Steel fabricators who weld frames, drums and flanges of up to half a tonne lose time turning the work by crane, and weld too much of it overhead. They need a floor-standing welding positioner: a machine that holds the work on a round table, tilts it and turns it, and can be set in height to suit the welder. The buyer runs the machine in his own hall and pays for its repairs, so wearing pieces must be ordinary stock items that a fitter can change. The height changes only between jobs, with the table empty. The hall is dusty, with spatter and a crane overhead.

We will build 120 a year. Our works cuts, bends, welds, machines, cuts gears, grinds and paints; foundries, forges, moulders, heat treaters and drive makers supply the rest.

| Need | Target or limit |
|---|---|
| Load, gripping device included | 600 kg, centre 200 mm above the table and 200 mm off its axis |
| Work bases | up to 900 mm across, held by M16 hammer-head bolts |
| Round work, gripped on centre | 200 to 900 mm |
| Tilt | from flat to at least 105°, full swing within 35 s |
| Turning | endless, 0.1 to 0.8 rpm |
| Table height, flat | from 1,100 mm or lower to at least 1,250 mm |
| Welding return | 600 A at 60% duty, not through bearings |
| Floor space, table turning and tilting | 1.6 m wide, 2.0 m long |
| Mass | 1,100 kg at most |
| Supply | 380 V three-phase, 1.5 kW of motors, electrics to IP54 |
| Safety | load held without power; emergency stop; no restart by itself; in-running nips covered |
| Selling price | about EUR 12,000 |

**Design reasoning**

**1. What the load asks of each axis**

600 kg weighs 5.89 kN. I put the tilt axis 115 mm below the table face, which leaves room for a gear and bearings. The work's centre then lies √(315² + 200²) = 373 mm from the axis: 2.20 kN m. The 120 kg table plate adds about 0.12 kN m. I rate tilt at 2.5 kN m. Turning needs 5.89 × 0.2 = 1.18 kN m; I rate it at 1.2 kN m.

**2. Two posts behind the table**

The chuck's handle sweeps a radius of 702 mm. Posts beside the table would have to stand outside that 1,404 mm circle; with two posts 100 mm wide the machine passes 1.6 m. So the posts stand 725 mm behind the tilt axis, 926 mm apart. Their nearest corner is 728 mm from the turning axis, so the handle passes by 26 mm. That can crush a hand: each post needs a guard that keeps hands out of the gap, which is not in the model yet.

A carriage on the posts reaches forward with two arms, and the cradle hangs between them. A single arm would be simpler, but centred work plus some 400 kg of cradle and table puts about 3.6 kN m on its one trunnion: 300 MPa in a 50 mm journal. With two, the worse side carries about 13 kN, the tilt gear's tooth force included, and the journal's shoulder sees about 19 MPa. Spherical plain bearings GE 50 ES follow what the welds pull, and split caps let the cradle out.

The overhang puts about 6.2 kN m on the worse post. A 100 × 250 × 6 section in S355 has a modulus near 250 cm³, so 25 MPa. Flanged rollers 420 mm apart in height take the moment on bare steel tracks, at about 15 kN each. The feet reach 285 mm ahead of the tilt axis, so the load's centre passes them by at most 88 mm.

The cross member between the rails stands 500 mm behind the tilt axis. At the lowest height the handle's hub sweeps 722 mm about that axis. With the member 255 mm further forward it would clear it by only 12 mm, which can crush a foot; here √(460² + 705²) − 722 = 120 mm are left. As the table turns, the handle also passes the rails' inner top edges. Past 90° its tommy bar can slide out, and the knob then sweeps 750 mm: only √(423² + 670²) − 750 = 42 mm are left, too little for a foot. The posts' slots stop the carriage, so their lower ends must come 93 mm higher: the table then stops at 1,093 mm, and √(423² + 763²) − 750 = 122 mm are left.

**3. Height by hand**

A motor or hydraulic lift would be quicker, but the height changes only between jobs and the price is tight. Two Tr30x4 screws stand inside the posts, joined by an 06B chain so that one socket drives both. Each hangs from a thrust bearing, so it works in tension and cannot buckle: 7.5 kN on its M20 neck gives about 29 MPa. The lead angle is atan(4 / 28π) = 2.6°, below the friction angle, so the screws hold without a brake. 400 mm takes 100 turns, at an estimated 19 to 30 N m.

A lift nut whose thread wears through would drop the carriage, so a bronze safety nut hangs beneath each, to catch it. It runs unloaded. One screw hole further round shifts it by 4 / 6 = 0.67 mm, so on the bench it is turned to the hole that leaves 0.8 to 1.5 mm between the two nuts. Wear closes this gap. With the carriage raised 100 mm off its lower stop, a feeler reaches it through a window in each arm; at 0.3 mm the lift nut is changed.

**4. Tilt through a toothed sector**

A gearbox on the trunnion would have to give the whole 2.5 kN m. A hydraulic cylinder swinging through 120° has half its lever left at each end. A module 6 sector of a 120-tooth gear, with a 24-tooth pinion, cuts the gearbox torque to 500 N m. The tooth force is 2,500 / 0.36 = 6.9 kN on a 55 mm face.

A 0.75 kW motor gives 5.1 N m at 1,400 rpm. Through 400:1 and 5:1 it needs 25% efficiency to reach the rating, which a double worm should give. Speed is 0.7 rpm. An 8 N m spring brake closes without current. Limit switches end the travel at 0 and 120°, pins meet a steel gusset 1.5° further on, and a monitor cuts the motor at 4 kN m.

**5. Turning on a plain spindle**

A toothed slewing ring is compact, but it is one costly piece to replace. I use a C45 spindle in taper rollers 30220 and 30216, back to back. With the axis level, the load puts about 5.89 × 386 / 105 = 22 kN on the upper one, a small part of its rating.

A 102-tooth, module 5 ring gear is bolted to the table, so the drive torque bypasses the spindle. Its 17-tooth pinion needs 200 N m. A 262.5:1 helical worm gearbox and an inverter give up to 0.89 rpm. A shaken worm can creep, so this motor too has an 8 N m spring brake that closes without current. Even without friction in the gears, the load asks only 1,180 / (262.5 × 6) = 0.75 N m of it.

The table is an S355 plate, 1,000 mm across and 19.5 mm thick, with four slots for the hammer-head bolts.

**6. A path for the welding current**

Current runs from the table through the spindle to a copper sleeve, two 300 A brushes, two 50 mm² leads and a copper bar with an M12 bolt. Phenolic blocks insulate brushes and bar from the cradle, so the current has no way home through the bearings, as long as the welder's output is not earthed.

**7. Gripping round work**

A scroll chuck for 900 mm work would be heavy and dear. Here an M24x2 screw moves one slide, and links and a central spider copy it to two more. Each slide travels 80 mm, and the jaws are pinned at an 80 mm pitch, so the range has no gaps. About 200 N on the handle should give 4.5 kN a jaw, an estimate.

Past 90° the work pulls outward, and I don't leave that to friction in the jaws. A 6 mm lashing chain with a turnbuckle is to go with the chuck; neither it nor its fittings are in the model yet. It hangs on eye nuts, on M16 hammer-head bolts in two opposite slots that the chuck leaves free, and is drawn over the work. At 120° each leg bears 2.45 / 2 = 1.2 kN, more where it slopes. The bolts stand up to 450 − 9 = 441 mm out, so on 900 mm work the chain leans out 9 mm to pass the lower edge. The load plate must call for it past 90°. Where it crosses a seam, the work must be gripped afresh.

**8. Cables and controls**

The cabinet rides behind the cradle on the carriage. Of the machine's own cables only the turning motor's crosses the tilt axis, in a deep loop that a stay swings clear of the table. Two emergency stops drop the main contactor, and only the reset button closes it.

**How it is made**

- Frames: sawn hollow section and laser-cut plate, welded. At 120 a year this avoids patterns and keeps the mass down.
- The seats for both pinion shafts are bored after welding, in line with their gearboxes.
- Pinions: 42CrMo4, hobbed and hardened. Sector and ring gear: C45, flame-cut and hobbed.
- Shafts, spindle, rollers, safety nuts: turned, with ground seats on shafts and spindle.
- Gear covers, guards and cabinet: laser-cut, folded sheet.
- Bought: gearmotors, lift screws and nuts, chain, bearings, seals, brushes, switchgear.

**Order of assembly**

1. Weld, machine and paint base, carriage, cradle and chuck body.
2. Fit the rollers, lower the carriage over the posts, and bolt in the nut carriers, each with its lift nut and safety nut.
3. Wind in the screws; fit caps, thrust bearings, sprockets and chain.
4. Fit the tilt pinion, shaft, gearmotor and guards.
5. Build up the cradle on a bench, hoist it in and close the caps.
6. Fit the table with its gear, then the covers, the chuck and the cabinet.

For service, sector, ring gear and contact sleeve come off without cutting a weld.

**Check against the brief**

- Load: not yet shown. The weight alone asks about 2.32 of tilt's 2.5 kN m, and 1.18 of turning's 1.2, only 2% spare. Friction in bearings, seals, brushes and teeth must be added, and a gearbox that then falls short rated higher. Starting either axis under full load is to be tested.
- Work bases: met, 1,000 mm table, slots out to radius 450.
- Round work: met for size, 144 to 1,104 mm; grip to be tested at full tilt. At 120°, 500 kg pull outward with 2.45 kN against 3 × 4.5 kN of grip: friction must reach 0.18 with nothing spare, and more where the weight's other part, 4.25 kN along the table, unloads the upper jaw. So the chain must bear the whole outward pull.
- Tilt: met, 120° in 29 s.
- Turning: top speed met, 0.89 rpm; 0.1 rpm under full load to be tested for motor heat.
- Height: met, 1,000 to 1,400 mm; 1,093 to 1,400 mm once the posts' slots end higher.
- Welding return: 600 A by brush rating; heating to be tested.
- Floor space: met, 1.40 × 1.75 m.
- Mass: about 960 kg by estimate; to be weighed.
- Supply: met, two 0.75 kW motors at 380 V. IP54 to be tested.
- Safety: stops, reset and pinion guards met. Load held without power: met, by a spring brake of 8 N m on each axis; tilt asks 2,320 / 2,000 = 1.2 N m of it, turning 0.75.
- Stock wearing pieces: missed in part. Bearings, seals, chain and lift nuts are stock; the brushes are bought, but ground to the sleeve; gears, rollers, the contact sleeve and most bronze pieces are our own spares. The rollers can stay: a full lift turns them only 400 / (70π) = 1.8 times, on stock bushes. Will the buyer take these spares from us?
- Price: not costed; parts and hours must be summed against the EUR 12,000 before release. Hand-set height, welded frames and no encoders serve it.

Still open: the sector's teeth are bare away from the pinion, and run past the guards' edges at 7 mm, where a finger between two teeth can be sheared. The sector's rim needs a cover.

Weak spot I accept: angles cannot be programmed.

Holding up release: the buyer's answer on our own spares; the friction sums and the costing; the posts' guards, the sector's cover and the lashing chain; and the higher lower ends of the posts' slots, which are not yet in the model that follows, so that the handle can still crush a foot against a rail.

design.py (build123d, millimetres) builds the pieces and their assembly, and ends with product, the parts list, where each made piece names the folder of its shop programs. Its other words: bodies: what moves as one, the first standing still; joins: how the copies of a body hold; joints: a tree, each at 0 in the pose drawn; stops: copies that meet at the end of a range; loops: pins that close a linkage; couples: gears, screws, belts and cables; followers: pushed along until they touch; cables: drawn only; order: each copy with the way it comes from, and how far; show: about six seconds of the product at work; carries: the load of its use; yearly: how many are made in a year; spec: the ratings, loads, sizes and flows of such a product; drives: what moves each axis; tools: tool points with their payload. Part 1 of 5:

FILE: design.py
"""Two-axis welding positioner for 600 kg, adjustable in height, with a three-jaw gripper chuck on its table."""

import math
from collections import namedtuple
from functools import cache

from build123d import *


X, Y, Z = Vector(1, 0, 0), Vector(0, 1, 0), Vector(0, 0, 1)
SIDES = (-1, 1)  # left, right
LOW = (Align.CENTER, Align.CENTER, Align.MIN)
HIGH = (Align.CENTER, Align.CENTER, Align.MAX)
LEAD_IN = 0.5
N7 = 0.03  # by so much a bearing's seat is smaller than its outer ring
Round = namedtuple("Round", "start outside inside", defaults=((),))  # a turned piece: steps of (diameter, up to z)
Circlip = namedtuple("Circlip", "groove slot thick lug back hole wide gap")  # DIN 471
CIRCLIP_30, CIRCLIP_60 = Circlip(28.6, 1.6, 1.5, 5, 3.5, 2, 4, 4.2), Circlip(57, 2.15, 2, 7.4, 5.8, 2.5, 5, 7.2)
CIRCLIP_50 = Circlip(47, 2.15, 2, 6.9, 5.1, 2.5, 5, 6.4)
NARROW_GROOVE = 2.3  # a groove narrower than this holds a circlip, and keeps its sharp edges
Gear = namedtuple("Gear", "module teeth backlash")
Thread = namedtuple("Thread", "pitch clear head sink key")
METRIC = {4: Thread(0.7, 4.5, 7, 8, 3), 5: Thread(0.8, 5.5, 8.5, 10, 4), 6: Thread(1, 6.6, 10, 11, 5), 8: Thread(1.25, 9, 13, 15, 6),
          10: Thread(1.5, 11, 16, 18, 8), 12: Thread(1.75, 13.5, 18, 20, 10), 16: Thread(2, 17.5, 24, 26, 14), 24: Thread(3, 26, 36, 40, 19)}

# Base
TRACK = 463  # from the middle to each rail and post; it leaves the chain of 210 pitches 5.4 of slack for the shoe to take up
PAD_W, PAD_L, PAD_T, ANCHOR_SLOT, ANCHOR_IN = 100, 145, 15, 22, 18  # slot for an M20 floor anchor
PAD_FRONT, PAD_REAR = -285, 995
RAIL_W, RAIL_H, TUBE_WALL, TUBE_R = 80, 200, 6, 12
RAIL_TOP, RAIL_IN, RAIL_OUT = PAD_T + RAIL_H, TRACK - RAIL_W / 2, TRACK + RAIL_W / 2
CROSS_Y, CROSS_Z, CROSS_W, CROSS_H, CROSS_WALL = 500, 100, 80, 160, 5  # so far back that the chuck's handle leaves room for a foot
RAIL_REAR, RAIL_HOLE, VENT_HOLE, RAIL_VENTS = 950, 25, 6.6, [(y, z) for y in (CROSS_Y, 860) for z in (50, 140)]
NOSE_Y, NOSE_KNEE, NOSE_ANGLE, NOSE_T, NOSE_R = -245, 97, 45, 6, 8
WEB_Y, WEB_LOW, WEB_T = 600, 30, 10  # the upright plate between the rails
LUG_Y, LUG_Z, LUG_OUT, LUG_R, LUG_HOLE, LUG_DROP, LUG_T = -110, 165, 25, 27, 26, 85, 12
TAB_X, TAB_W, TAB_L, TAB_T, TAB_BACK, TAB_HOLE = 400, 44, 120, 15, -25, -42  # under the cross member, for the base's own earth lead
POST_Y, POST_W, POST_D, POST_TOP = 725, 100, 250, 1355
POST_FOOT_T, POST_CAP_T = 15, 12
POST_LOW, POST_HIGH = RAIL_TOP + POST_FOOT_T, POST_TOP - 2 * POST_CAP_T
POST_CAP_SCREWS = (54, 206)
EYE_IN, EYE_Y, EYE_R, EYE_H, EYE_HOLE, EYE_T = -15, -68, 26, 44, 26, 15
STRIP_W, STRIP_T, STRIP_LOW, STRIP_HIGH = 35, 10, 295, 1280  # the rollers' tracks
DUCT, DUCT_WALL, DUCT_Z, WINDOW = 100, 4, 100, 84  # chain duct, and the windows in the rails
COVER_W, COVER_H, COVER_Z, COVER_T, FRAME_T, COVER_SCREWS = 160, 150, 115, 10, 20, (124, 114)

# Height setting
HEIGHT_RANGE = (0, 400)
LIFT_D, LIFT_LEAD, LIFT_SHANK, LIFT_END, LIFT_SQUARE = 30, 4, 20, 15, 14  # Tr30x4: its friction is three times what the load turns it by
LIFT_LOW, LIFT_THREAD, LIFT_TOP = 97, 460, 1425
LIFT_CORNERS = 18  # the square is DIN 79: its corners are turned off, so that the lock nuts of 18.4 bore pass
LIFT_HOLE, LIFT_HOUSING_H, THRUST_SUNK = 40, 25, 8
LIFT_SEAT, LIFT_PASS = 6, 22  # wound down onto the stop, the screw rises, and its shoulder meets the cap under the housing's seat
LIFT_BUSH = (20, 23, 15)
FOOT_Z, FOOT_IN, FOOT_W, FOOT_H, FOOT_SCREWS, FOOT_ACCESS = 165, 20, 60, 30, 40, 18  # the lower bush's block, screwed inside the rail
THRUST_BORE, THRUST_CLEAR, THRUST_OD, THRUST_H, THRUST_R, THRUST_BALL, THRUST_N = 20, 21, 35, 10, 0.3, 5.556, 13  # 51104
LIFT_HOUSING = Round(0.5 - LIFT_SEAT, [(LIFT_HOLE + 0.05, 0), (56, LIFT_HOUSING_H)], [(21, 1), (LIFT_BUSH[1], LIFT_HOUSING_H - THRUST_SUNK), (36, LIFT_HOUSING_H)])
THRUST_Z = POST_TOP + LIFT_HOUSING_H - THRUST_SUNK
CHAIN_PITCH, CHAIN_ROLLER, CHAIN_PLATE, CHAIN_WIDE, CHAIN_GAP, CHAIN_Z = 9.525, 6.35, 8.26, 12, 5.72, 100.5  # 06B-1
BED_W, BED_H, BED_WALL, BED_SHORT = 80, 40, 3, 50  # both strands lie on it, and run level into the sprockets
SHOE_X, SHOE_Y, SHOE_SLOT, SHOE_THREAD = 395, -16.5, (-30, -5), 22  # in its slot the shoe takes up 1 to 11 of chain
SHOE = Round(-51.5, [(30, 0)])
SPROCKET_TEETH, SPROCKET_T, SPROCKET_TIP, SPROCKET_HUB, SPROCKET_L = 15, 5.3, 49.7, 34, 25
SPROCKET_R = CHAIN_PITCH / 2 / math.sin(math.pi / SPROCKET_TEETH)
CARRIER_Z, CARRIER_T, CARRIER_W, CARRIER_FLANGE, CARRIER_FLANGE_T, CARRIER_SCREWS = 540, 50, 66, 138, 18, (116, 28)
POST_SLOT, ARM_WINDOW, NUT_HANGS, NUT_SIGHT = 80, 90, 44, 18  # both nuts and their screw heads hang under the carrier, where the gap between them is gauged
NUT_SEAT, NUT_L, NUT_FLANGE_D, NUT_FLANGE_T, NUT_SCREWS = 38, 46, 62, 14, 25  # flanged nut Tr30x4 with six holes of 7
SLOT_MIDDLE, SLOT_LENGTH, SLOT_CORNER = CARRIER_Z + (CARRIER_T + sum(HEIGHT_RANGE)) / 2 - POST_LOW, CARRIER_T + HEIGHT_RANGE[1] - HEIGHT_RANGE[0], 7
POST_VENTS = [(s * 80, z) for s in SIDES for z in (280, 640)]
LIFT_NUT = Round(-NUT_FLANGE_T, [(NUT_FLANGE_D, 0), (NUT_SEAT - 0.04, NUT_L - NUT_FLANGE_T)], [(LIFT_D, NUT_L - NUT_FLANGE_T)])
SAFETY_T, SAFETY_GAP, SAFETY_HOLE = 20, 1.5, 10.4  # the safety nut floats on spacers, which keep it from turning
SAFETY_Z = -NUT_FLANGE_T - SAFETY_GAP - SAFETY_T  # from the carrier's underside
SAFETY_NUT = Round(0, [(66, SAFETY_T)], [(LIFT_D, SAFETY_T)])
NUT_SPACER = (METRIC[6].clear, 10, SAFETY_T + SAFETY_GAP)

# Carriage
AXIS_Z = 885  # the tilt axis, which lies along x at y = 0
ARM_T, FLANGE_W, FLANGE_T = 12, 48, 12
SLEEVE_Z, SLEEVE_H, SLEEVE_W, SLEEVE_T = 615, 570, 130, 10
SLEEVE_WIDE, SLEEVE_NARROW, SLEEVE_BOX, SLEEVE_SLOPE = 225, 155, 140, 40  # from the post's middle, over a roller and over a keeper
SHROUD_T, SHROUD_R = 8, 12
SLEEVE_RISE = (SLEEVE_WIDE - SLEEVE_NARROW) / math.tan(math.radians(SLEEVE_SLOPE))
SLEEVE_OUT, ARM_X = TRACK + SLEEVE_W / 2, TRACK - SLEEVE_W / 2 - ARM_T
AXLE_D, AXLE_END, ROLLER_D, ROLLER_W, ROLLER_RIM, ROLLER_Z = 35, 590, 70, 56, 9.5, 210
ROLLER_Y = POST_D / 2 + STRIP_T + ROLLER_D / 2
ROLLER_BUSH = (AXLE_D, 39, 50)
ROLLER_FLANGE = 80  # it passes over the tracks' welds
ROLLER = Round(0, [(ROLLER_FLANGE, ROLLER_RIM), (ROLLER_D, ROLLER_W - ROLLER_RIM), (ROLLER_FLANGE, ROLLER_W)], [(ROLLER_BUSH[1], ROLLER_W)])
SPACER_PLAY = 0.2  # at each end of each spacer
SPACER_L = (SLEEVE_W - ROLLER_W) / 2 - 2 * SPACER_PLAY
ROLLER_SPACER = Round(0, [(48, SPACER_L)], [(AXLE_D + 0.5, SPACER_L)])
BOSS_D, BOSS_L, AXLE_GROOVE = 75, 25, 31
AXLE_HOLE = AXLE_D + 0.3  # each boss is welded on last, on a mandrel through the arm's hole, which holds both in line to 0.2
AXLE_BOSS = Round(0, [(BOSS_D, BOSS_L)], [(AXLE_HOLE, BOSS_L)])
GROOVE_AT = SLEEVE_OUT + SLEEVE_T + BOSS_L / 2 - ARM_X
AXLE = Round(0, [(AXLE_D - 0.04, GROOVE_AT - 4.5), (AXLE_GROOVE, GROOVE_AT + 4.5), (AXLE_D - 0.04, AXLE_END - ARM_X)])
KEEPER_W, KEEPER_L, KEEPER_Z, KEEPER_SCREWS = 60, 50, 250, 36
KEEPER_T = SLEEVE_NARROW - SHROUD_T - POST_D / 2 - STRIP_T - 1  # it stands 1 off its track
BEAM, BEAM_Y, BEAM_Z, BEAM_WALL = 160, 600, 415, 5
BEAM_TOP = BEAM_Z + BEAM / 2
BLOCK_X, BLOCK_W, BLOCK_H, BLOCK_D, BLOCK_LEAN, BLOCK_SCREWS = 340, 65, 140, 75, 12, 108  # the split housings of the trunnion bearings
CAP_R, CAP_EAR, CAP_GRIP = 64, 30, 20  # each cap closes on its saddle, metal to metal, so that no screw force reaches the bearing
JOURNAL, BALL_OD, BALL_W, BALL_RING_W, BALL_D = 50, 75, 35, 28, 66  # spherical plain bearing GE 50 ES, which follows 6 degrees of misalignment
BALL_X, BALL_SHOULDER, BALL_FLOAT = BLOCK_X + BLOCK_W / 2, 68, 0.5
BALL_SEAT = (BLOCK_W + BALL_RING_W) / 2 + BALL_FLOAT  # from the housing's outer face
TRUNNION_D, TRUNNION_FLANGE, TRUNNION_BODY, TRUNNION_COLLAR, TRUNNION_SCREWS = 60, 24, 80, 56, 55

# Tilt drive, mostly
TILT_RANGE = (0, 120)  # table and chuck clear the base at every height and turn, right up to the hard stops
SECTOR, TILT_PINION = Gear(6, 120, 0.25), Gear(6, 24, 0.25)
SECTOR_W, SECTOR_IN, SECTOR_SEAT, SECTOR_FROM, SECTOR_TO, SECTOR_BOLTS = 55, 285, 330, -175.5, -19.5, 307
SECTOR_SCREWS, SECTOR_DOWELS = (-169, 7, 143), (-157, -38)  # first angle, count and span; angles
SECTOR_REBATE, SECTOR_DOWEL, SECTOR_SUNK = SECTOR_SEAT + 0.3, 12, 14
MESH_ANGLE = -30  # from the rearward direction, downward
MESH_R = SECTOR.module * (SECTOR.teeth + TILT_PINION.teeth) / 2
MESH_Y, MESH_Z = MESH_R * math.cos(math.radians(MESH_ANGLE)), AXIS_Z + MESH_R * math.sin(math.radians(MESH_ANGLE))
TILT_STAGES = (10, 40)
BRACKET_X, BRACKET_T = -249, 15  # the face that the gearbox stands on
TILT_CASE, TILT_CASE_W, TILT_SPIGOT, TILT_BOLTS, TILT_WORM, TILT_INPUT, TILT_MOTOR_AT = 190, 126, 100, (120, 128), 90, (140, 140), 160
TILT_SHAFT_D, TILT_KEY, TILT_KEYS_AT = 40, (12, 8, 63), (-303, -185)
TILT_PINION_X, TILT_PINION_W = -328, 61
TILT_BEARING, TILT_HOUSING_L, TILT_HOUSING_SPIGOT, TILT_HOUSING_SCREWS = (40, 80, 18), 29, 70, 53  # 6208
TILT_FLOAT = 2  # the gearbox locates the shaft, and the bearing's outer ring slides in its seat
TILT_HUB = TILT_PINION_X + ARM_X - TILT_HOUSING_L
TILT_HOUSING = Round(-8, [(TILT_HOUSING_SPIGOT - 0.04, 0), (130, TILT_HOUSING_L)],
                     [(56, 8 - TILT_FLOAT), (70, TILT_HOUSING_L - TILT_BEARING[2] - TILT_FLOAT), (TILT_BEARING[1], TILT_HOUSING_L)])  # H7
TILT_PINION_BLANK = Round(-TILT_HUB, [(54, 3 - TILT_HUB), (72, 0), (TILT_PINION.module * (TILT_PINION.teeth + 2), TILT_PINION_W)], [(TILT_SHAFT_D, TILT_PINION_W)])
TILT_SHAFT = Round(TILT_HOUSING_L - TILT_BEARING[2] - ARM_X,
                   [(TILT_SHAFT_D + 0.01, TILT_PINION_X + TILT_PINION_W), (54, BRACKET_X), (TILT_SHAFT_D - 0.02, BRACKET_X + TILT_CASE_W + 3)])
END_WASHER_D, END_WASHER_T, END_THREAD = 52, 5, 24
STOP_R, STOP_ANGLE, STOP_X, STOP_PIN_D, STOP_PIN_L, STOP_OVERRUN = 260, -30, 290, 40, 20, 1.5  # the stops lie just past the limit switches
STOP_NOSE, STOP_NOSE_H, STOP_FOOT, STOP_FOOT_H, STOP_T, STOP_HOLE = 60, 22, 210, 20, 20, 24.5  # the bar is a gusset, edge on to the pins
STOP_PIN = Round(-14, [(STOP_HOLE - 0.2, 0), (STOP_PIN_D, STOP_PIN_L)])
STOP_GAP = math.degrees(math.asin((STOP_NOSE + STOP_PIN_D) / 2 / STOP_R)) + STOP_OVERRUN
STOP_PINS = (STOP_ANGLE + STOP_GAP, STOP_ANGLE - STOP_GAP - TILT_RANGE[1])
CAM_HIGH, CAM_LOW, CAM_T, CAM_RAMP, SWITCH_ANGLES = 74, 70, 20, 6, (5, -25)  # switches for table flat, and fully over
SWITCH_PAD, SWITCH_PAD_WALL, SWITCH_PAD_Y, SWITCH_PAD_Z = (100, 60, 130), 4, 141, -20
SWITCH_L, SWITCH_T, SWITCH_AT, SWITCH_SCREWS, SWITCH_ROLLER, SWITCH_TRIP = 49, 16, 116, (10, 25), 6, 1.8  # it opens when pressed in 1.8
SWITCH_HOLE, NUT_PLATE_W, NUT_PLATE_T = 8, 14, 5  # in these holes a switch is set by 1.5 each way, or 2 degrees of tilt
SWITCH_WASHER, SWITCH_ACCESS = (5.3, 15, 2), 16  # its screws are reached from outside, through the arm
TIE_AT, TIE_W, TIE_T, GUARD_SCREWS = 92, 40, 20, (20, 36)  # the tie stands behind the pinion, between arm and gearbox bracket
GUARD_X, GUARD_W, GUARD_T, GUARD_HUB = -298, 64, 2, 39
GUARD_ASIDE, GUARD_REACH, CHEEK_REACH = 84, 68, 100  # from the pinion's axis; the guards end 7 from the sector's teeth
GUARD_L = GUARD_REACH + TIE_AT + TIE_T - GUARD_T

# Cradle
CRADLE_X, SIDE_T, WALL_T, CRADLE_FRONT, CRADLE_REAR, CRADLE_TOP, LIP = 270, 15, 12, -280, 350, 957, 10
SIDE_LOW, FLOOR_Z, DECK_Z, DECK_T, RIB_T = 728, 780, 870, 8, 10  # deck and ribs
CRADLE_OUT, FLOOR_TOP, WALL_TOP = CRADLE_X + SIDE_T, FLOOR_Z + WALL_T, CRADLE_TOP - 3
HOOD_R, HOOD_DROP, HOOD_SCREWS, HOOD_SCREW_IN = 240, 30, 400, 17  # the gear covers keep fingers and spatter from the ring gear
TRUNNION_FLANGE_D, TRUNNION_SPOT, SPOT_FACE = 140, 142, 1  # both spot faces are milled after welding
TRUNNION_X = CRADLE_OUT - SPOT_FACE
TRUNNION_END, GREASE_WAYS = BLOCK_X + BLOCK_W - TRUNNION_X, (5, 4)
BALL_IN, BALL_CLIP_Z = BALL_X - BALL_W / 2 - TRUNNION_X, BALL_X + BALL_W / 2 + 0.1 - TRUNNION_X
TRUNNION = Round(-12, [(TRUNNION_D - 0.04, 0), (TRUNNION_FLANGE_D, TRUNNION_FLANGE), (TRUNNION_BODY, BLOCK_X - 5 - TRUNNION_X), (TRUNNION_COLLAR, BALL_IN),
                       (JOURNAL + 0.02, BALL_CLIP_Z), (CIRCLIP_50.groove, BALL_CLIP_Z + CIRCLIP_50.slot), (JOURNAL + 0.02, TRUNNION_END)])

# Spindle and rotation drive
Taper = namedtuple("Taper", "bore outside width cone cup roller count apex reach")
UPPER_TAPER, LOWER_TAPER = Taper(100, 180, 37, 34, 29, 18.8, 20, -259.3, 286.9), Taper(80, 140, 28.25, 26, 22, 14.1, 21, -203, 224.3)  # 30220, 30216
UPPER_Z, LOWER_Z, HUB_D, HUB_SPIGOT, HUB_TOP, HUB_CAP_T = 900, 828, 220, 200, 938, 16
UPPER_SEAL, LOWER_SEAL, UPPER_SCREWS, LOWER_SCREWS = (120, 150, 12), (70, 90, 10), 100, 82
HUB = Round(FLOOR_Z, [(HUB_SPIGOT - 0.2, FLOOR_TOP), (HUB_D, HUB_TOP)],
            [(LOWER_TAPER.outside - N7, LOWER_Z), (128, LOWER_Z + 20), (165, UPPER_Z), (UPPER_TAPER.outside - N7, HUB_TOP)])
UPPER_CAP = Round(-4, [(UPPER_TAPER.outside - 0.1, 0), (HUB_D, HUB_CAP_T)], [(166, 0), (140, HUB_CAP_T - UPPER_SEAL[2]), (UPPER_SEAL[1], HUB_CAP_T)])
LOWER_CAP = Round(-4, [(LOWER_TAPER.outside - 0.1, 0), (190, HUB_CAP_T)], [(120, 0), (LOWER_SEAL[1], LOWER_SEAL[2]), (78, HUB_CAP_T)])
TABLE_D, TABLE_T, TABLE_Z, TABLE_BORE = 1000, 19.5, 1000, 80  # a plate of 20, ground flat once its skirts are welded on
TABLE_LOW = TABLE_Z - TABLE_T
SLEEVE_LOW, SLEEVE_HIGH, CONTACT_D, CONTACT_BORE = 716, 760, 90, 60
LOCK_NUT_Z, LOCK_NUT_T, LOCK_THREAD = LOWER_Z - LOWER_TAPER.width, 15, (782, 797)  # M80x2
SPINDLE_FLANGE_Z, SPINDLE_SCREWS = 958, 80
SLEEVE_SEAT, SLEEVE_CLIP_Z = CONTACT_BORE + 0.09, SLEEVE_LOW - 0.1 - CIRCLIP_60.slot  # still tight when the copper is 60 K warmer
SPINDLE = Round(SLEEVE_LOW - 7, [(SLEEVE_SEAT, SLEEVE_CLIP_Z), (CIRCLIP_60.groove, SLEEVE_CLIP_Z + CIRCLIP_60.slot), (SLEEVE_SEAT, SLEEVE_HIGH),
                                 (LOWER_SEAL[0], LOCK_THREAD[0]), (LOWER_TAPER.bore, LOCK_THREAD[1]), (77, LOCK_THREAD[1] + 5),
                                 (LOWER_TAPER.bore + 0.02, LOWER_Z + 2), (90, UPPER_Z), (UPPER_TAPER.bore + 0.02, UPPER_Z + UPPER_TAPER.width),
                                 (UPPER_SEAL[0], SPINDLE_FLANGE_Z), (200, TABLE_LOW), (TABLE_BORE - 0.04, TABLE_LOW + 8)])
CONTACT_SLEEVE = Round(0, [(CONTACT_D, SLEEVE_HIGH - SLEEVE_LOW)], [(CONTACT_BORE, SLEEVE_HIGH - SLEEVE_LOW)])
RING_GEAR, TURN_PINION = Gear(5, 102, 0.2), Gear(5, 17, 0.2)
RING_Z, RING_W, RING_BORE, RING_BOLTS, RING_SEAT, RING_SEAT_L, RING_SUNK = 910, 40, 400, 220, 20, 5, 17.5
RING_GAP = TABLE_LOW - RING_Z - RING_W
RING_SPACER = Round(0.5 - RING_SEAT_L, [(RING_SEAT - 0.06, 0), (32, RING_GAP), (RING_SEAT - 0.06, RING_GAP + RING_SEAT_L - 0.5)],
                    [(METRIC[12].clear, RING_GAP + RING_SEAT_L - 0.5)])
DRIVE_ANGLE = 60
DRIVE_R = RING_GEAR.module * (RING_GEAR.teeth + TURN_PINION.teeth) / 2
DRIVE_X, DRIVE_Y = DRIVE_R * math.cos(math.radians(DRIVE_ANGLE)), DRIVE_R * math.sin(math.radians(DRIVE_ANGLE))
TURN_STAGES = (5.25, 50)
TURN_CASE, TURN_CASE_H, TURN_SPIGOT, TURN_BOLTS, TURN_WORM, TURN_INPUT, TURN_MOTOR_AT = 160, 120, 60, (110, 120), (-75, -62), (-27, -94), -170
TURN_Z, TURN_SPOT = FLOOR_Z + SPOT_FACE, 212  # the gearbox stands on a face that is milled after welding
TURN_SHAFT_D, TURN_KEY, TURN_KEYS_AT, TURN_BEARING = 30, (8, 7, 40), (720, 926), (35, 72, 17)  # 6207
TUBE_D, TUBE_SPIGOT, TUBE_TOP, TURN_PINION_L = 100, 90, 902, 49
TURN_FLOAT, TURN_PROUD = 1, 1  # the bearing's outer ring slides in its seat; the gearbox's hollow shaft stands out of its case
PINION_CLIP_Z = TUBE_TOP + TURN_PINION_L + 0.1
DRIVE_TUBE = Round(TURN_Z, [(TUBE_SPIGOT - 0.2, FLOOR_TOP), (TUBE_D, TUBE_TOP)],
                   [(TURN_SPIGOT, TURN_Z + 6), (64, TUBE_TOP - TURN_BEARING[2] - TURN_FLOAT), (TURN_BEARING[1], TUBE_TOP)])  # both H7
TURN_SHAFT = Round(TURN_Z - TURN_CASE_H + 1, [(TURN_SHAFT_D - 0.02, TURN_Z), (42, TUBE_TOP - TURN_BEARING[2]),
                                               (TURN_BEARING[0] + 0.01, TUBE_TOP - 0.5), (TURN_SHAFT_D - 0.02, PINION_CLIP_Z),
                                               (CIRCLIP_30.groove, PINION_CLIP_Z + CIRCLIP_30.slot), (TURN_SHAFT_D - 0.02, CRADLE_TOP - 2)])
TURN_PINION_BLANK = Round(0, [(46, 6), (TURN_PINION.module * (TURN_PINION.teeth + 2), TURN_PINION_L)], [(TURN_SHAFT_D, TURN_PINION_L)])
MOTOR_D, MOTOR_L, MOTOR_FLANGE, MOTOR_SHAFT, MOTOR_BACK, BRAKE_L = 156, 237, 120, 19, 175, 55  # IEC frame 80
MOTOR_BOX, MOTOR_BOX_AT, MOTOR_GLAND = (56, 124, 90), -95, (50, 102)

# Table
SLOT_W, SLOT_FROM, SLOT_TO = 18, 265, 450  # for M16 hammer-head bolts, DIN 261, which go in from above; 20 is free under the slots all round
SKIRT_D, SKIRT_H, SKIRT_T = 980, 20, 10
GEAR_SKIRT_D, GEAR_SKIRT_H, GEAR_SKIRT_T = 504, 18, 6  # it runs 3.5 over the gear covers, and shuts fingers and spatter out of the gears

# Welding return
BAR_Z, BAR_FROM, BAR_TO, BAR_W, BAR_T, BAR_SCREWS, BAR_BOLTS = 871, -56, 92, 25, 10, 44, (-45, 48)
RETURN_X, RETURN_WASHER, RETURN_SPRING = 77, (13, 24, 2.5), (13, 29, 3)  # an M12 through bolt for the welder's lead
INSULATOR, INSULATOR_DROP, INSULATOR_SCREWS, INSULATOR_SUNK = (66, 78, 20), 10, (40, -25), 7
LEAD_D, LEAD_X, LEAD_Z, LEAD_Y, LUG_ANGLES = 13.5, 55, 900, -215, (-100, -80)  # welding cable H01N2-E, 50 mm2
LEAD_R, LEAD_BOWS, GROMMET_BORE, GROMMET_HOLE = 42, (-28, 10), 15, 24  # the loops stand forward, to keep this radius
TERMINAL_T, TERMINAL_L, TERMINAL_TUBE, WASHER_T, WASHER_SINK = 3.5, 30, 14, 1.6, 17
LUG_MOUTH, BAR_LUG_MOUTH = (TERMINAL_L, 0, TERMINAL_TUBE / 2), (20, 0, 26)
BRUSH_ANGLES, BRUSH_D, BRUSH_END, BRUSH_DROP, BRUSH_STUD, BRUSH_FLAT = (180, 270), 36, 92, 26, 75, 15
HOLDER_FROM, HOLDER_TO, HOLDER_W, HOLDER_H, HOLDER_BORE_END, HOLDER_SCREWS = 50, 135, 64, 50, 127, (68, 50)
BRUSH, BRUSH_SPOT, BRUSH_SLOT = Round(40, [(BRUSH_D - 0.2, BRUSH_END)]), 14, (BRUSH_STUD - 4, 26, 15)
BRUSH_POST = Round(0, [(13.5, 16)], [(METRIC[8].clear, 16)])
SPRING_D, SPRING_WIRE, SPRING_COILS, SPRING_FREE = 35, 2.8, 4, 50
CLIP_D, CLIP_REACH, ARM_CLIP, BEAM_CLIP = 14, 17, (450, 720), (19, 541)
STAY_X, STAY_Y, STAY_LOW, STAY_W, STAY_T, STAY_CLIP = 226, -130, 615, 30, 10, 20  # it swings the motor's cable back, away from the tilted table

# Chuck
CHUCK_TURN, CHUCK_ARMS, CHUCK_R, CHUCK_WAIST, CHUCK_H = 11, (0, 120, 240), 600, 225, 105
TIP_W, TIP_T, CHUCK_WALL, CHUCK_FLOOR_T, FACE_T, FACE_LIP, FACE_CORNER = 70, 20, 6, 8, 12, 8, 14
FACE_Z = CHUCK_H - FACE_T
TIP_IN = Vector(CHUCK_R - TIP_T, TIP_W / 2).rotate(Axis.Z, -60)  # where a wall meets a tip
WALL_R = (TIP_IN.Y ** 2 + (TIP_IN.X - CHUCK_WAIST) ** 2) / (2 * (TIP_IN.X - CHUCK_WAIST))
WALL_HALF = math.degrees(math.asin(-TIP_IN.Y / WALL_R))
DATA_PLATES, DATA_PLATE_T = ((-1.7, 122, 10, 74), (5.8, 156, 26, 50)), 1  # angle along the wall where each starts, length, lower edge, height
PLATE_CORNER, RIVET_D, RIVET_HOLE, RIVET_L, RIVET_IN = 4, 3, 3.2, 6, 6
PILLARS, TIP_SCREWS, CHUCK_BOLTS, KEY_HOLE, PILOT_SEAT = ((200, 75), (400, 42)), 52, 170, 18, 60
PILLAR, PILLAR_THREAD = Round(0, [(22, FACE_Z - CHUCK_FLOOR_T)]), 18
CHUCK_PILOT = Round(-10, [(TABLE_BORE - 0.08, 0), (PILOT_SEAT + 0.05, CHUCK_FLOOR_T)])
JAW_RANGE, SLIDE_FROM, SLIDE_TO, SLIDE_W, TONGUE_W, SLIDE_T, SLIDE_SCREWS = (-30, 50), 140, 490, 45, 20, 12, (200, 280, 360, 440)
SLIDE_Z = FACE_Z - 0.1 - SLIDE_T
LINK_L, LINK_W, LINK_EYE, CRANK_R, LINK_PIN = 170, 24, 42, 80, 158
PIVOT_D, CENTRE_PIVOT_D, PIVOT_SUNK, PIVOT_L = 24, 40, 3.5, 18.5  # each pivot stands in a bored recess, which takes its shear
CRANK_ANGLE = math.degrees(math.acos((CRANK_R ** 2 + LINK_PIN ** 2 - LINK_L ** 2) / (2 * CRANK_R * LINK_PIN)))
PIVOT, CENTRE_PIVOT = [Round(-PIVOT_SUNK, [(d - 0.05, SLIDE_T + 0.2), (d + 8, PIVOT_L)], [(METRIC[m].clear, PIVOT_L)]) for d, m in ((PIVOT_D, 10), (CENTRE_PIVOT_D, 12))]
BAR_IN, BAR_OUT, JAW_BAR_W, JAW_BAR_H, JAW_HOLES, JAW_PITCH, JAW_PIN_D, JAW_PIN_Z = 42, 615, 35, 45, 7, 80, 14, 24
JAW_AT, JAW_W, JAW_H, JAW_BODY, JAW_NOSE, JAW_LIP, PEG_AT = 2 * JAW_PITCH, 65, 74, (-21, 29), -56, 62, -40  # the peg stands 2 proud of the nose
PEG_D, PEG_GROOVES, PEG_PITCH = 36, 9, 4  # hardened, sharp-edged rings that bite into the work
PEG = Round(-16, [(16, -4), (13, 0), *[step for k in range(1, PEG_GROOVES + 1) for step in ((PEG_D, k * PEG_PITCH), (PEG_D - 2, (k + 0.5) * PEG_PITCH))], (PEG_D, 53)])  # M16
PEG_FLATS, PEG_FLATS_L, PIN_FLATS, JAW_SLOT, JAW_OVER, JAW_LOW = 32, 10, 27, JAW_BAR_W + 0.3, JAW_BAR_H + 0.1, 3
JAW_PIN = Round(-JAW_W - 16, [(12, 0.5 - JAW_W), (9.5, 3.5 - JAW_W), (JAW_PIN_D - 0.1, 0), (32, 12)])  # full shank through both cheeks, and an M12 end
SCREW_Z, SCREW_D, SCREW_LEAD, SCREW_FROM, SCREW_NUT, SCREW_JOURNAL = 56, 24, 2, 340, 400, 25  # M24x2, greased: 23 Nm on the tommy bar put 4.5 kN on each jaw
SCREW_BUSH, HUB_PIN, HUB_PIN_D = (SCREW_JOURNAL, 28, 20), 625, 8
NEEDLE_OD, NEEDLE_H, NEEDLE_WASHER = 42, 4, 1  # needle thrust bearings AXK 2542, one for each way of gripping
CHUCK_SCREW = Round(SCREW_FROM, [(SCREW_D, 480), (21, 485), (SCREW_JOURNAL, 566), (NEEDLE_OD, CHUCK_R - TIP_T - NEEDLE_H), (SCREW_JOURNAL - 0.04, 645)])
CHUCK_NUT = (40, 44, 36)  # it floats in the yoke, so that it only pushes and pulls
YOKE_FROM, YOKE_TO, YOKE_H, YOKE_SLOT, YOKE_WEB, YOKE_DOWEL, YOKE_DOWEL_AT = 305, 485, 45, 27, 11.5, 16, 320
YOKE_POCKET, YOKE_ROOF = CHUCK_NUT[0] + 0.2, SLIDE_Z - SCREW_Z - CHUCK_NUT[2] / 2 - 0.4
HANDLE_HUB = Round(CHUCK_R + NEEDLE_H + 0.2, [(50, 695)], [(SCREW_JOURNAL, 648)])
TOMMY_AT, TOMMY_D, TOMMY_HOLE, TOMMY_L, KNOB_D = 680, 12, 12.3, 130, 25
TOMMY = Round(-10, [(6, -2.5), (4.6, 0), (TOMMY_D, TOMMY_L), (4.6, TOMMY_L + 2.5), (6, TOMMY_L + 10)])  # M6 ends

# Control cabinet
CABINET_X, CABINET_Y, CABINET_Z, CABINET, SHEET_T, LID_D = 160, 655, 715, (380, 370, 180), 2, 25
RIM, RIM_W, GASKET_T, GASKET_SQUEEZE = (CABINET[0] - 2 * SHEET_T, CABINET[1] - 2 * SHEET_T), 12, 6, 2  # the lid's gasket lands on the rim
LID_TOP = CABINET[2] + GASKET_T - GASKET_SQUEEZE + SHEET_T
LID_PLAY = 1  # the folded lid slips over the welded, painted cabinet
STAND_W, STAND_T, STAND_TOP = 40, 20, 890
PANEL, PANEL_UP, PANEL_SCREWS, LID_SCREWS, LID_SCREW_IN = (340, 246, 4), 45, (220, 224), 240, 17
PANEL_SPACER = Round(0, [(18, 10)], [(METRIC[8].clear, 10)])
PANEL_Z = SHEET_T + 10 + PANEL[2]
Device = namedtuple("Device", "x y w h deep")
INVERTER, BREAKER, CONTACTOR = Device(-120, 45, 72, 142, 130), Device(125, 82, 45, 90, 75), Device(65, 82, 45, 80, 85)
SUPPLY, REVERSER, TERMINALS = Device(5, 82, 40, 90, 90), Device(-20, -28, 90, 76, 85), Device(85, -22, 90, 40, 40)
SAFETY, MONITOR = Device(-33, 82, 22.5, 90, 100), Device(-63, 82, 22.5, 90, 100)
DEVICES = (INVERTER, BREAKER, CONTACTOR, SUPPLY, REVERSER, TERMINALS, SAFETY, MONITOR)
MOTOR_GLANDS, SWITCH_GLANDS = ((158, -158), (158, -110)), ((-160, -110), (-160, -145))
INLET_AT, SOCKET_AT, EARTH_AT, ISOLATOR_AT, STOP_AT, OUTLET_Z = 110, -20, (50, -140), (90, -105), (-90, -105), 90
ISOLATOR_BLOCK, STOP_BLOCK, LID_EARTH_AT, EARTH_STUD, CLINCH_HOLE = (50, 55), (32, 42), (20, -150), 5, 6.4
PENDANT, PENDANT_AT, PLUG_L, PLUG_THREAD = (72, 220, 55), (0, 65), 45, 10  # the pendant is parked on the lid, and taken to the work
MAGNET_D, MAGNET_T, MAGNET_STUD = 43, 6, 8  # M6


# Places, outlines and hole forms that many pieces share

def at(x, y, z, along=Z, across=None):
    """A place whose z points along that way."""
    return Plane((x, y, z), x_dir=across or (Y if abs(along.X) > 0.9 else X), z_dir=along).location


def polar(radius, angle):
    return radius * math.cos(math.radians(angle)), radius * math.sin(math.radians(angle))


def grid(wide, long):
    return [Pos(a * wide / 2, b * long / 2) for a in SIDES for b in SIDES]


def circle_of(radius, count, first=0):
    return [Pos(*polar(radius, first + 360 * k / count)) for k in range(count)]


def turned_line(start, steps, sign):
    """(radius, z) along one side of a turned piece, with a lead-in at each edge that stands out. sign: 1 outside, -1 inside."""
    points, low = [], start
    for k, (d, high) in enumerate(steps):
        for z, other, way in ((low, k - 1, 1), (high, k + 1, -1)):
            step = sign * (d - steps[other][0]) / 2 if 0 <= other < len(steps) else d / 2
            grooved = 0 < other < len(steps) and steps[other][1] - steps[other - 1][1] < NARROW_GROOVE
            lead = min(LEAD_IN, step) if step > 0.1 and not grooved else 0
            corner = [(d / 2 - sign * lead, z), (d / 2, z + way * lead)][::way] if lead else [(d / 2, z)]
            points += corner
        low = high
    return [p for k, p in enumerate(points) if k == 0 or math.dist(p, points[k - 1]) > 1e-6]


def half_section(piece):
    outside, end = turned_line(piece.start, piece.outside, 1), piece.outside[-1][1]
    inside = turned_line(piece.start, piece.inside, -1) if piece.inside else [(0, piece.start)]
    if not piece.inside:
        inside.append((0, end))
    elif piece.inside[-1][1] < end:  # a blind bore
        inside = inside[:-2] + [(inside[-2][0], inside[-1][1]), (0, inside[-1][1]), (0, end)]
    with BuildSketch(Plane.XZ) as section:
        Polygon(*outside, *inside[::-1], align=None)
    return section.sketch


def revolved(*points):
    with BuildPart() as solid:
        with BuildSketch(Plane.XZ):
            Polygon(*points, align=None)
        revolve(axis=Axis.Z)
    return solid.part


def tapped(m, depth):
    """A blind thread that goes down from z = 0, with its core hole and the drill's point."""
    core, drilled = (m - METRIC[m].pitch) / 2, depth + 2 * METRIC[m].pitch
    return revolved((0, -drilled - 0.6 * core), (core, -drilled), (core, -depth), (m / 2, -depth), (m / 2, 0), (0, 0))


def head_depth(m):
    return m + 0.5


def counterbored(m, through, sunk=None):
    sunk, size = sunk or head_depth(m), METRIC[m]
    return revolved((0, -through), (size.clear / 2, -through), (size.clear / 2, -sunk), (size.sink / 2, -sunk), (size.sink / 2, 0), (0, 0))


def countersunk(m, through):
    head, clear = 1.12 * m, METRIC[m].clear / 2  # for ISO 10642
    return revolved((0, -through), (clear, -through), (clear, clear - head), (head, 0), (0, 0))


def seat(d, depth):
    """A fitted bore that goes down from z = 0, with its lead-in."""
    return revolved((0, -depth), (d / 2, -depth), (d / 2, -LEAD_IN), (d / 2 + LEAD_IN, 0), (0, 0))


def key_depths(key):
    return {5: (3, 2.3), 8: (4, 3.3), 12: (5, 3.3)}[key[0]]  # in shaft and hub, DIN 6885


def key_seat(key, shaft, z):
    """The pocket for a key on a shaft along z, open toward +x."""
    with BuildPart() as pocket:
        with BuildSketch(Plane.YZ.offset(shaft / 2 - key_depths(key)[0])):
            with Locations((0, z)):
                SlotOverall(key[2], key[0], rotation=90)
        extrude(amount=key[1])
    return pocket.part


def keyway(key, shaft):
    with BuildSketch() as way:
        Rectangle(shaft / 2 + key_depths(key)[1], key[0], align=(Align.MIN, Align.CENTER))
    return way.sketch


def box_section(wide, high, wall):
    with BuildSketch() as section:
        RectangleRounded(wide, high, 2 * wall)
        RectangleRounded(wide - 2 * wall, high - 2 * wall, wall, mode=Mode.SUBTRACT)
    return section.sketch


def folded(flats, turns, thick, radius):
    """Side view of a strip that starts along x on z = 0: flats of these lengths, and bends between them (positive: up)."""
    place = Location()
    point = lambda frame, x, y: (frame * Pos(x, y)).position
    with BuildSketch(Plane.XZ) as strip:
        with BuildLine():
            Line((0, 0), (0, thick))
            for flat, turn in zip(flats, (*turns, 0)):
                for y in (0, thick):
                    Line(point(place, 0, y), point(place, flat, y))
                place = place * Pos(flat, 0)
                if turn:
                    centre = thick + radius if turn > 0 else -radius
                    swung = [place * Pos(0, centre) * Rot(0, 0, turn * f) * Pos(0, -centre) for f in (0, 0.5, 1)]
                    for y in (0, thick):
                        ThreePointArc(*[point(frame, 0, y) for frame in swung])
                    place = swung[-1]
            Line(point(place, 0, 0), point(place, 0, thick))
        make_face()
    return strip.sketch


def bent_up(first, reach, high, wide, thick):
    """A sheet on z = 0 from x = first to reach, where it is bent up to this height at a radius of one thickness."""
    with BuildPart() as sheet:
        extrude(Pos(first, 0) * folded((reach - first - 2 * thick, high - 2 * thick), (90,), thick, thick), wide / 2, both=True)
    return sheet.part


def bend_setback(radius, angle):
    return radius * math.tan(math.radians(angle / 2))


def ring_sector(inner, outer, first, last):
    with BuildSketch() as sector:
        with BuildLine():
            ThreePointArc(*[polar(outer, a) for a in (first, (first + last) / 2, last)])
            Line(polar(outer, last), polar(inner, last))
            ThreePointArc(*[polar(inner, a) for a in (last, (first + last) / 2, first)])
            Line(polar(inner, first), polar(outer, first))
        make_face()
    return sector.sketch


def toothed(gear):
    """Involute teeth of 20 degrees, with the root fillets that a hob leaves; the first lies on +x."""
    pitch, step, pressure = gear.module * gear.teeth / 2, 360 / gear.teeth, math.radians(20)
    base, tip, root = pitch * math.cos(pressure), pitch + gear.module, pitch - 1.25 * gear.module
    involute = lambda r: math.degrees(math.tan(a := math.acos(min(1, base / r))) - a)
    half = lambda r: math.degrees((math.pi * gear.module / 2 - gear.backlash) / (2 * pitch)) + involute(pitch) - involute(r)
    corner = 0.2 * gear.module
    deep = pitch - root - corner
    aside = math.pi * gear.module / 4 + gear.backlash / 2 - deep * math.tan(pressure) - corner / math.cos(pressure)
    hollow = []
    for normal in map(math.radians, (90, 70, 50, 35, 26, 20)):
        x, y = pitch - deep - corner * math.sin(normal), deep / math.tan(normal) + corner * math.cos(normal)
        hollow.append((math.hypot(x, y), step / 2 - math.degrees(math.atan2(y, x) - (deep / math.tan(normal) - aside) / pitch)))
    flank = [(r, half(r)) for r in (hollow[-1][0] + (tip - hollow[-1][0]) * f for f in (0, 0.1, 0.3, 0.6, 1))]
    with BuildSketch() as wheel:
        with BuildLine():
            edges = []
            for mid in (k * step for k in range(gear.teeth)):
                edges += [Edge.make_spline([Vector(polar(r, mid + s * a)) for r, a in curve]) for s in SIDES for curve in (hollow[:-1] + flank[:1], flank)]
                edges.append(Edge.make_three_point_arc(*[polar(tip, mid + s * half(tip)) for s in (-1, 0, 1)]))
                edges.append(Edge.make_three_point_arc(*[polar(root, mid + a) for a in (hollow[0][1], step / 2, step - hollow[0][1])]))
            add(edges)
        make_face()
    return wheel.sketch


def tip_radius(gear):
    return gear.module * (gear.teeth / 2 + 1)


# Base

NOSE_FLATS = (NOSE_KNEE - bend_setback(NOSE_R + NOSE_T, NOSE_ANGLE), (RAIL_H - NOSE_KNEE) / math.cos(math.radians(NOSE_ANGLE)) - bend_setback(NOSE_R + NOSE_T, NOSE_ANGLE))


def nose_waste():
    """What comes off the rail's end for the nose plate, seen from the side."""
    front, knee = NOSE_Y + NOSE_T, NOSE_KNEE - bend_setback(NOSE_T, NOSE_ANGLE)
    rise = RAIL_H + 10 - knee
    with BuildSketch() as waste:
        Polygon((front, 0), (front, knee), (front + rise * math.tan(math.radians(NOSE_ANGLE)), knee + rise), (front - 10, knee + rise), (front - 10, 0), align=None)
        fillet(waste.vertices().sort_by_distance((front, knee))[0], NOSE_R)
    return waste.sketch


def make_rail():
    with BuildPart() as rail:
        extrude(at(0, RAIL_REAR, RAIL_H / 2, -Y) * box_section(RAIL_W, RAIL_H, TUBE_WALL), RAIL_REAR - NOSE_Y - NOSE_T)
        extrude(Plane.YZ * nose_waste(), RAIL_W, both=True, mode=Mode.SUBTRACT)
        with BuildSketch(Plane.YZ):
            with Locations((POST_Y, DUCT_Z - PAD_T)):
                RectangleRounded(WINDOW, WINDOW, TUBE_R)
        extrude(amount=RAIL_W, both=True, mode=Mode.SUBTRACT)
        with Locations((0, POST_Y, RAIL_H)):
            Hole(RAIL_HOLE / 2, 2 * TUBE_WALL)  # for the lift screw
        with Locations([at(0, y, z, X) for y, z in RAIL_VENTS]):
            Hole(VENT_HOLE / 2)  # they hold it on the mill, and the front pair vents the cross member
        with Locations([at(0, POST_Y + s * FOOT_SCREWS / 2, FOOT_Z - PAD_T, X) for s in SIDES]):
            Hole(METRIC[8].clear / 2)  # the outer pair takes the foot bearing's screws, and it is oiled through the inner
    return rail.part


def make_nose_plate():
    with BuildPart() as plate:
        extrude(folded(NOSE_FLATS, (NOSE_ANGLE,), NOSE_T, NOSE_R), RAIL_W / 2, both=True)
    return plate.part


def make_rail_end():
    with BuildPart() as plate:
        with BuildSketch():
            RectangleRounded(RAIL_W, RAIL_H, TUBE_R)
        extrude(amount=NOSE_T)
    return plate.part


def make_foot_pad():
    with BuildPart() as pad:
        with BuildSketch():
            RectangleRounded(PAD_W, PAD_L, 4, align=(Align.CENTER, Align.MIN))
            SlotCenterToCenter(2 * ANCHOR_IN, ANCHOR_SLOT, rotation=90, mode=Mode.SUBTRACT)
        extrude(amount=PAD_T)
    return pad.part


def make_cross_member():
    with BuildPart() as tube:
        extrude(box_section(CROSS_W, CROSS_H, CROSS_WALL), RAIL_IN, both=True)
    return tube.part


def make_cross_plate():
    with BuildPart() as plate:
        Box(2 * RAIL_IN, RAIL_TOP - WEB_LOW, WEB_T, align=LOW)
    return plate.part


def make_chain_duct():
    with BuildPart() as tube:
        extrude(box_section(DUCT, DUCT, DUCT_WALL), RAIL_IN, both=True)
        with BuildSketch(Plane.XZ):
            with Locations((sum(SHOE_SLOT) / 2, SHOE_X)):
                SlotCenterToCenter(SHOE_SLOT[1] - SHOE_SLOT[0], METRIC[10].clear)
        extrude(amount=-DUCT, mode=Mode.SUBTRACT)
    return tube.part


def make_chain_bed():
    with BuildPart() as tube:
        extrude(box_section(BED_W, BED_H, BED_WALL), RAIL_IN - BED_SHORT, both=True)
    return tube.part


def make_chain_shoe():
    with BuildPart() as shoe:
        revolve(half_section(SHOE), Axis.Z)
        add(tapped(10, SHOE_THREAD), mode=Mode.SUBTRACT)
    return shoe.part


def make_lifting_lug():
    with BuildPart() as lug:
        with BuildSketch():
            with BuildLine():
                eye = CenterArc((LUG_OUT, 0), LUG_R, -35, 125)
                Polyline(eye @ 1, (0, LUG_R), (0, -LUG_DROP), (4, -LUG_DROP + 6), eye @ 0)
            make_face()
            with Locations((LUG_OUT, 0)):
                Circle(LUG_HOLE / 2, mode=Mode.SUBTRACT)
        extrude(amount=LUG_T)
    return lug.part


def make_earth_tab():
    with BuildPart() as tab:
        with BuildSketch():
            RectangleRounded(TAB_W, TAB_L, 4)
        extrude(amount=TAB_T)
        with Locations((0, TAB_HOLE)):
            Hole(8 / 2)  # M8
    return tab.part


def make_cover_frame():
    with BuildPart() as frame:
        with BuildSketch():
            RectangleRounded(COVER_W, COVER_H, 8)
            with Locations((0, DUCT_Z - COVER_Z)):
                RectangleRounded(WINDOW, WINDOW, TUBE_R, mode=Mode.SUBTRACT)
            with Locations([(s * FOOT_SCREWS / 2, FOOT_Z - COVER_Z) for s in SIDES]):
                Circle(FOOT_ACCESS / 2, mode=Mode.SUBTRACT)
        extrude(amount=FRAME_T)
        with Locations(grid(*COVER_SCREWS)):
            Hole(8 / 2)  # M8
    return frame.part


def make_sprocket_cover():
    with BuildPart() as cover:
        with BuildSketch():
            RectangleRounded(COVER_W, COVER_H, 8)
        extrude(amount=COVER_T)
        with Locations(grid(*COVER_SCREWS)):
            Hole(METRIC[8].clear / 2)
    return cover.part


def make_post_foot():
    with BuildPart() as foot:
        with BuildSketch():
            RectangleRounded(POST_W, POST_D, TUBE_R)
        extrude(amount=POST_FOOT_T)
        Hole(RAIL_HOLE / 2)  # the lift screw passes freely
    return foot.part


def make_foot_bearing():
    wall = RAIL_W / 2 - TUBE_WALL
    with BuildPart() as block:  # it goes in by the sprocket's window
        with Locations((-FOOT_IN, 0)):
            Box(FOOT_IN + wall, FOOT_W, FOOT_H, align=(Align.MIN, Align.CENTER, Align.CENTER))
        Hole(LIFT_SHANK / 2 + 0.5)
        with Locations((0, 0, FOOT_H / 2)):
            add(seat(*LIFT_BUSH[1:]), mode=Mode.SUBTRACT)
        with Locations([at(wall, s * FOOT_SCREWS / 2, 0, X) for s in SIDES]):
            add(tapped(8, 16), mode=Mode.SUBTRACT)
    return block.part


def make_post():
    with BuildPart() as post:
        extrude(box_section(POST_W, POST_D, TUBE_WALL), POST_HIGH - POST_LOW)
        with BuildSketch(Plane.YZ):  # the nut carrier's slot, whose ends stop the carriage
            with Locations((0, SLOT_MIDDLE)):
                RectangleRounded(POST_SLOT, SLOT_LENGTH, SLOT_CORNER)
        extrude(amount=-POST_W, mode=Mode.SUBTRACT)
        with Locations([at(0, y, z, X) for y, z in POST_VENTS]):
            Hole(VENT_HOLE / 2)  # they hold it on the mill
    return post.part


def make_track():
    with BuildPart() as track:
        Box(STRIP_W, STRIP_T, STRIP_HIGH - STRIP_LOW, align=LOW)
    return track.part


def make_post_head():
    with BuildPart() as head:
        with BuildSketch():
            RectangleRounded(POST_W, POST_D, TUBE_R)
            Circle(LIFT_HOLE / 2 + 2, mode=Mode.SUBTRACT)
        extrude(amount=POST_CAP_T)
        with Locations(grid(*POST_CAP_SCREWS)):
            Hole(10 / 2)  # M10
    return head.part


def make_post_cap():
    with BuildPart() as cap:
        with BuildSketch():
            RectangleRounded(POST_W, POST_D, TUBE_R)
        extrude(amount=POST_CAP_T)
        with Locations((0, 0, POST_CAP_T)):
            add(seat(LIFT_HOLE, LIFT_SEAT), mode=Mode.SUBTRACT)
        Hole(LIFT_PASS / 2)
        with Locations(grid(*POST_CAP_SCREWS)):
            Hole(METRIC[10].clear / 2)
    return cap.part


def make_lifting_eye():
    with BuildPart() as eye:
        with BuildSketch():
            Rectangle(2 * EYE_R, EYE_H, align=(Align.CENTER, Align.MIN))
            with Locations((0, EYE_H)):
                Circle(EYE_R)
                Circle(EYE_HOLE / 2, mode=Mode.SUBTRACT)
        extrude(amount=EYE_T)
    return eye.part


def make_turned(piece):
    with BuildPart() as turned:
        revolve(half_section(piece), Axis.Z)
    return turned.part


def make_lift_housing():
    return make_turned(LIFT_HOUSING)

def make_nut_carrier():
    face = ARM_X - TRACK
    with BuildPart() as carrier:
        with BuildSketch() as plan:
            Circle(CARRIER_W / 2)
            Rectangle(-face, CARRIER_W, align=(Align.MAX, Align.CENTER))
            with Locations((face, 0)):
                Rectangle(CARRIER_FLANGE_T, CARRIER_FLANGE, align=(Align.MAX, Align.CENTER))
            fillet([v for v in plan.vertices() if abs(v.X - face) < 0.01 and abs(v.Y) < CARRIER_W], 11)
        extrude(amount=CARRIER_T)
        with Locations(at(0, 0, 0, -Z)):
            add(seat(NUT_SEAT, CARRIER_T), mode=Mode.SUBTRACT)
            with PolarLocations(NUT_SCREWS, 6):
                add(tapped(6, 14), mode=Mode.SUBTRACT)
        with Locations([at(face, 0, CARRIER_T / 2, X) * p for p in grid(*CARRIER_SCREWS)]):
            Hole(METRIC[10].clear / 2, CARRIER_FLANGE_T)
    return carrier.part


def make_safety_nut():
    with BuildPart() as nut:  # it carries nothing until the lift nut has worn by the gap between them
        revolve(half_section(SAFETY_NUT), Axis.Z)
        with PolarLocations(NUT_SCREWS, 6):
            Hole(SAFETY_HOLE / 2)
    return nut.part


def make_nut_spacer():
    return make_ring(*NUT_SPACER)


# Carriage

SLEEVE_FRONT = [(-SLEEVE_WIDE, -SLEEVE_H / 2), (-SLEEVE_WIDE, SLEEVE_BOX - SLEEVE_H / 2),
                (-SLEEVE_NARROW, SLEEVE_BOX + SLEEVE_RISE - SLEEVE_H / 2), (-SLEEVE_NARROW, SLEEVE_H / 2)]
SLEEVE_REAR = [(-y, -z) for y, z in SLEEVE_FRONT]
KNEE_BACK, HOLLOW_BACK = bend_setback(SHROUD_R + SHROUD_T, SLEEVE_SLOPE), bend_setback(SHROUD_R, SLEEVE_SLOPE)
SHROUD_FLATS = (SLEEVE_BOX - KNEE_BACK, math.dist(*SLEEVE_FRONT[1:3]) - KNEE_BACK - HOLLOW_BACK, SLEEVE_H - SLEEVE_BOX - SLEEVE_RISE - HOLLOW_BACK)
AXLES = [(s * ROLLER_Y, s * ROLLER_Z) for s in SIDES]  # low in front, high behind


def on_arm(y, z):
    """A point of the side view, from the sleeve's middle."""
    return y - POST_Y, z - SLEEVE_Z


def on_block(back, up):
    p = Vector(back, up).rotate(Axis.Z, -BLOCK_LEAN)
    return on_arm(p.X, AXIS_Z + p.Y)


ARM_CHIN = on_block(5, -BLOCK_H / 2 - FLANGE_T)


def sleeve_outline(points, *ends):
    """A side view whose corners at these ends have the radii at which the shroud is bent."""
    with BuildSketch() as outline:
        Polygon(*points, align=None)
        for corners in ends:
            for corner, radius in zip(corners[1:3], (SHROUD_R + SHROUD_T, SHROUD_R)):
                fillet(outline.vertices().sort_by_distance(corner)[0], radius)
    return outline.sketch


def make_sleeve_plate():
    with BuildPart() as plate:
        extrude(sleeve_outline(SLEEVE_FRONT[::-1] + SLEEVE_REAR[::-1], SLEEVE_FRONT, SLEEVE_REAR), SLEEVE_T, dir=Z)
        with Locations(AXLES):
            Hole(AXLE_D / 2 + 0.5)
    return plate.part


def arm_blank():
    nose = [on_block(BLOCK_D, BLOCK_H / 2), on_block(BLOCK_D, -BLOCK_H / 2), on_block(5, -BLOCK_H / 2), ARM_CHIN]
    with BuildPart() as arm:
        extrude(sleeve_outline([*nose, SLEEVE_FRONT[0], *SLEEVE_REAR[::-1], SLEEVE_FRONT[3]], SLEEVE_REAR), ARM_T, dir=Z)
        with BuildSketch():  # the nut carrier passes here, lifted until its nut clears the post's slot
            with Locations(on_arm(POST_Y, CARRIER_Z + (CARRIER_T + NUT_HANGS - NUT_SIGHT) / 2)):
                RectangleRounded(ARM_WINDOW, CARRIER_T + NUT_HANGS + NUT_SIGHT + 12, 5)
        extrude(amount=ARM_T, mode=Mode.SUBTRACT)
        with Locations(on_arm(POST_Y, CARRIER_Z + CARRIER_T / 2)):
            with GridLocations(*CARRIER_SCREWS, 2, 2):
                Hole(10 / 2)  # M10
        with Locations(on_arm(BEAM_Y + 40, BEAM_Z)):
            Hole(6)  # vents the beam
    return arm.part
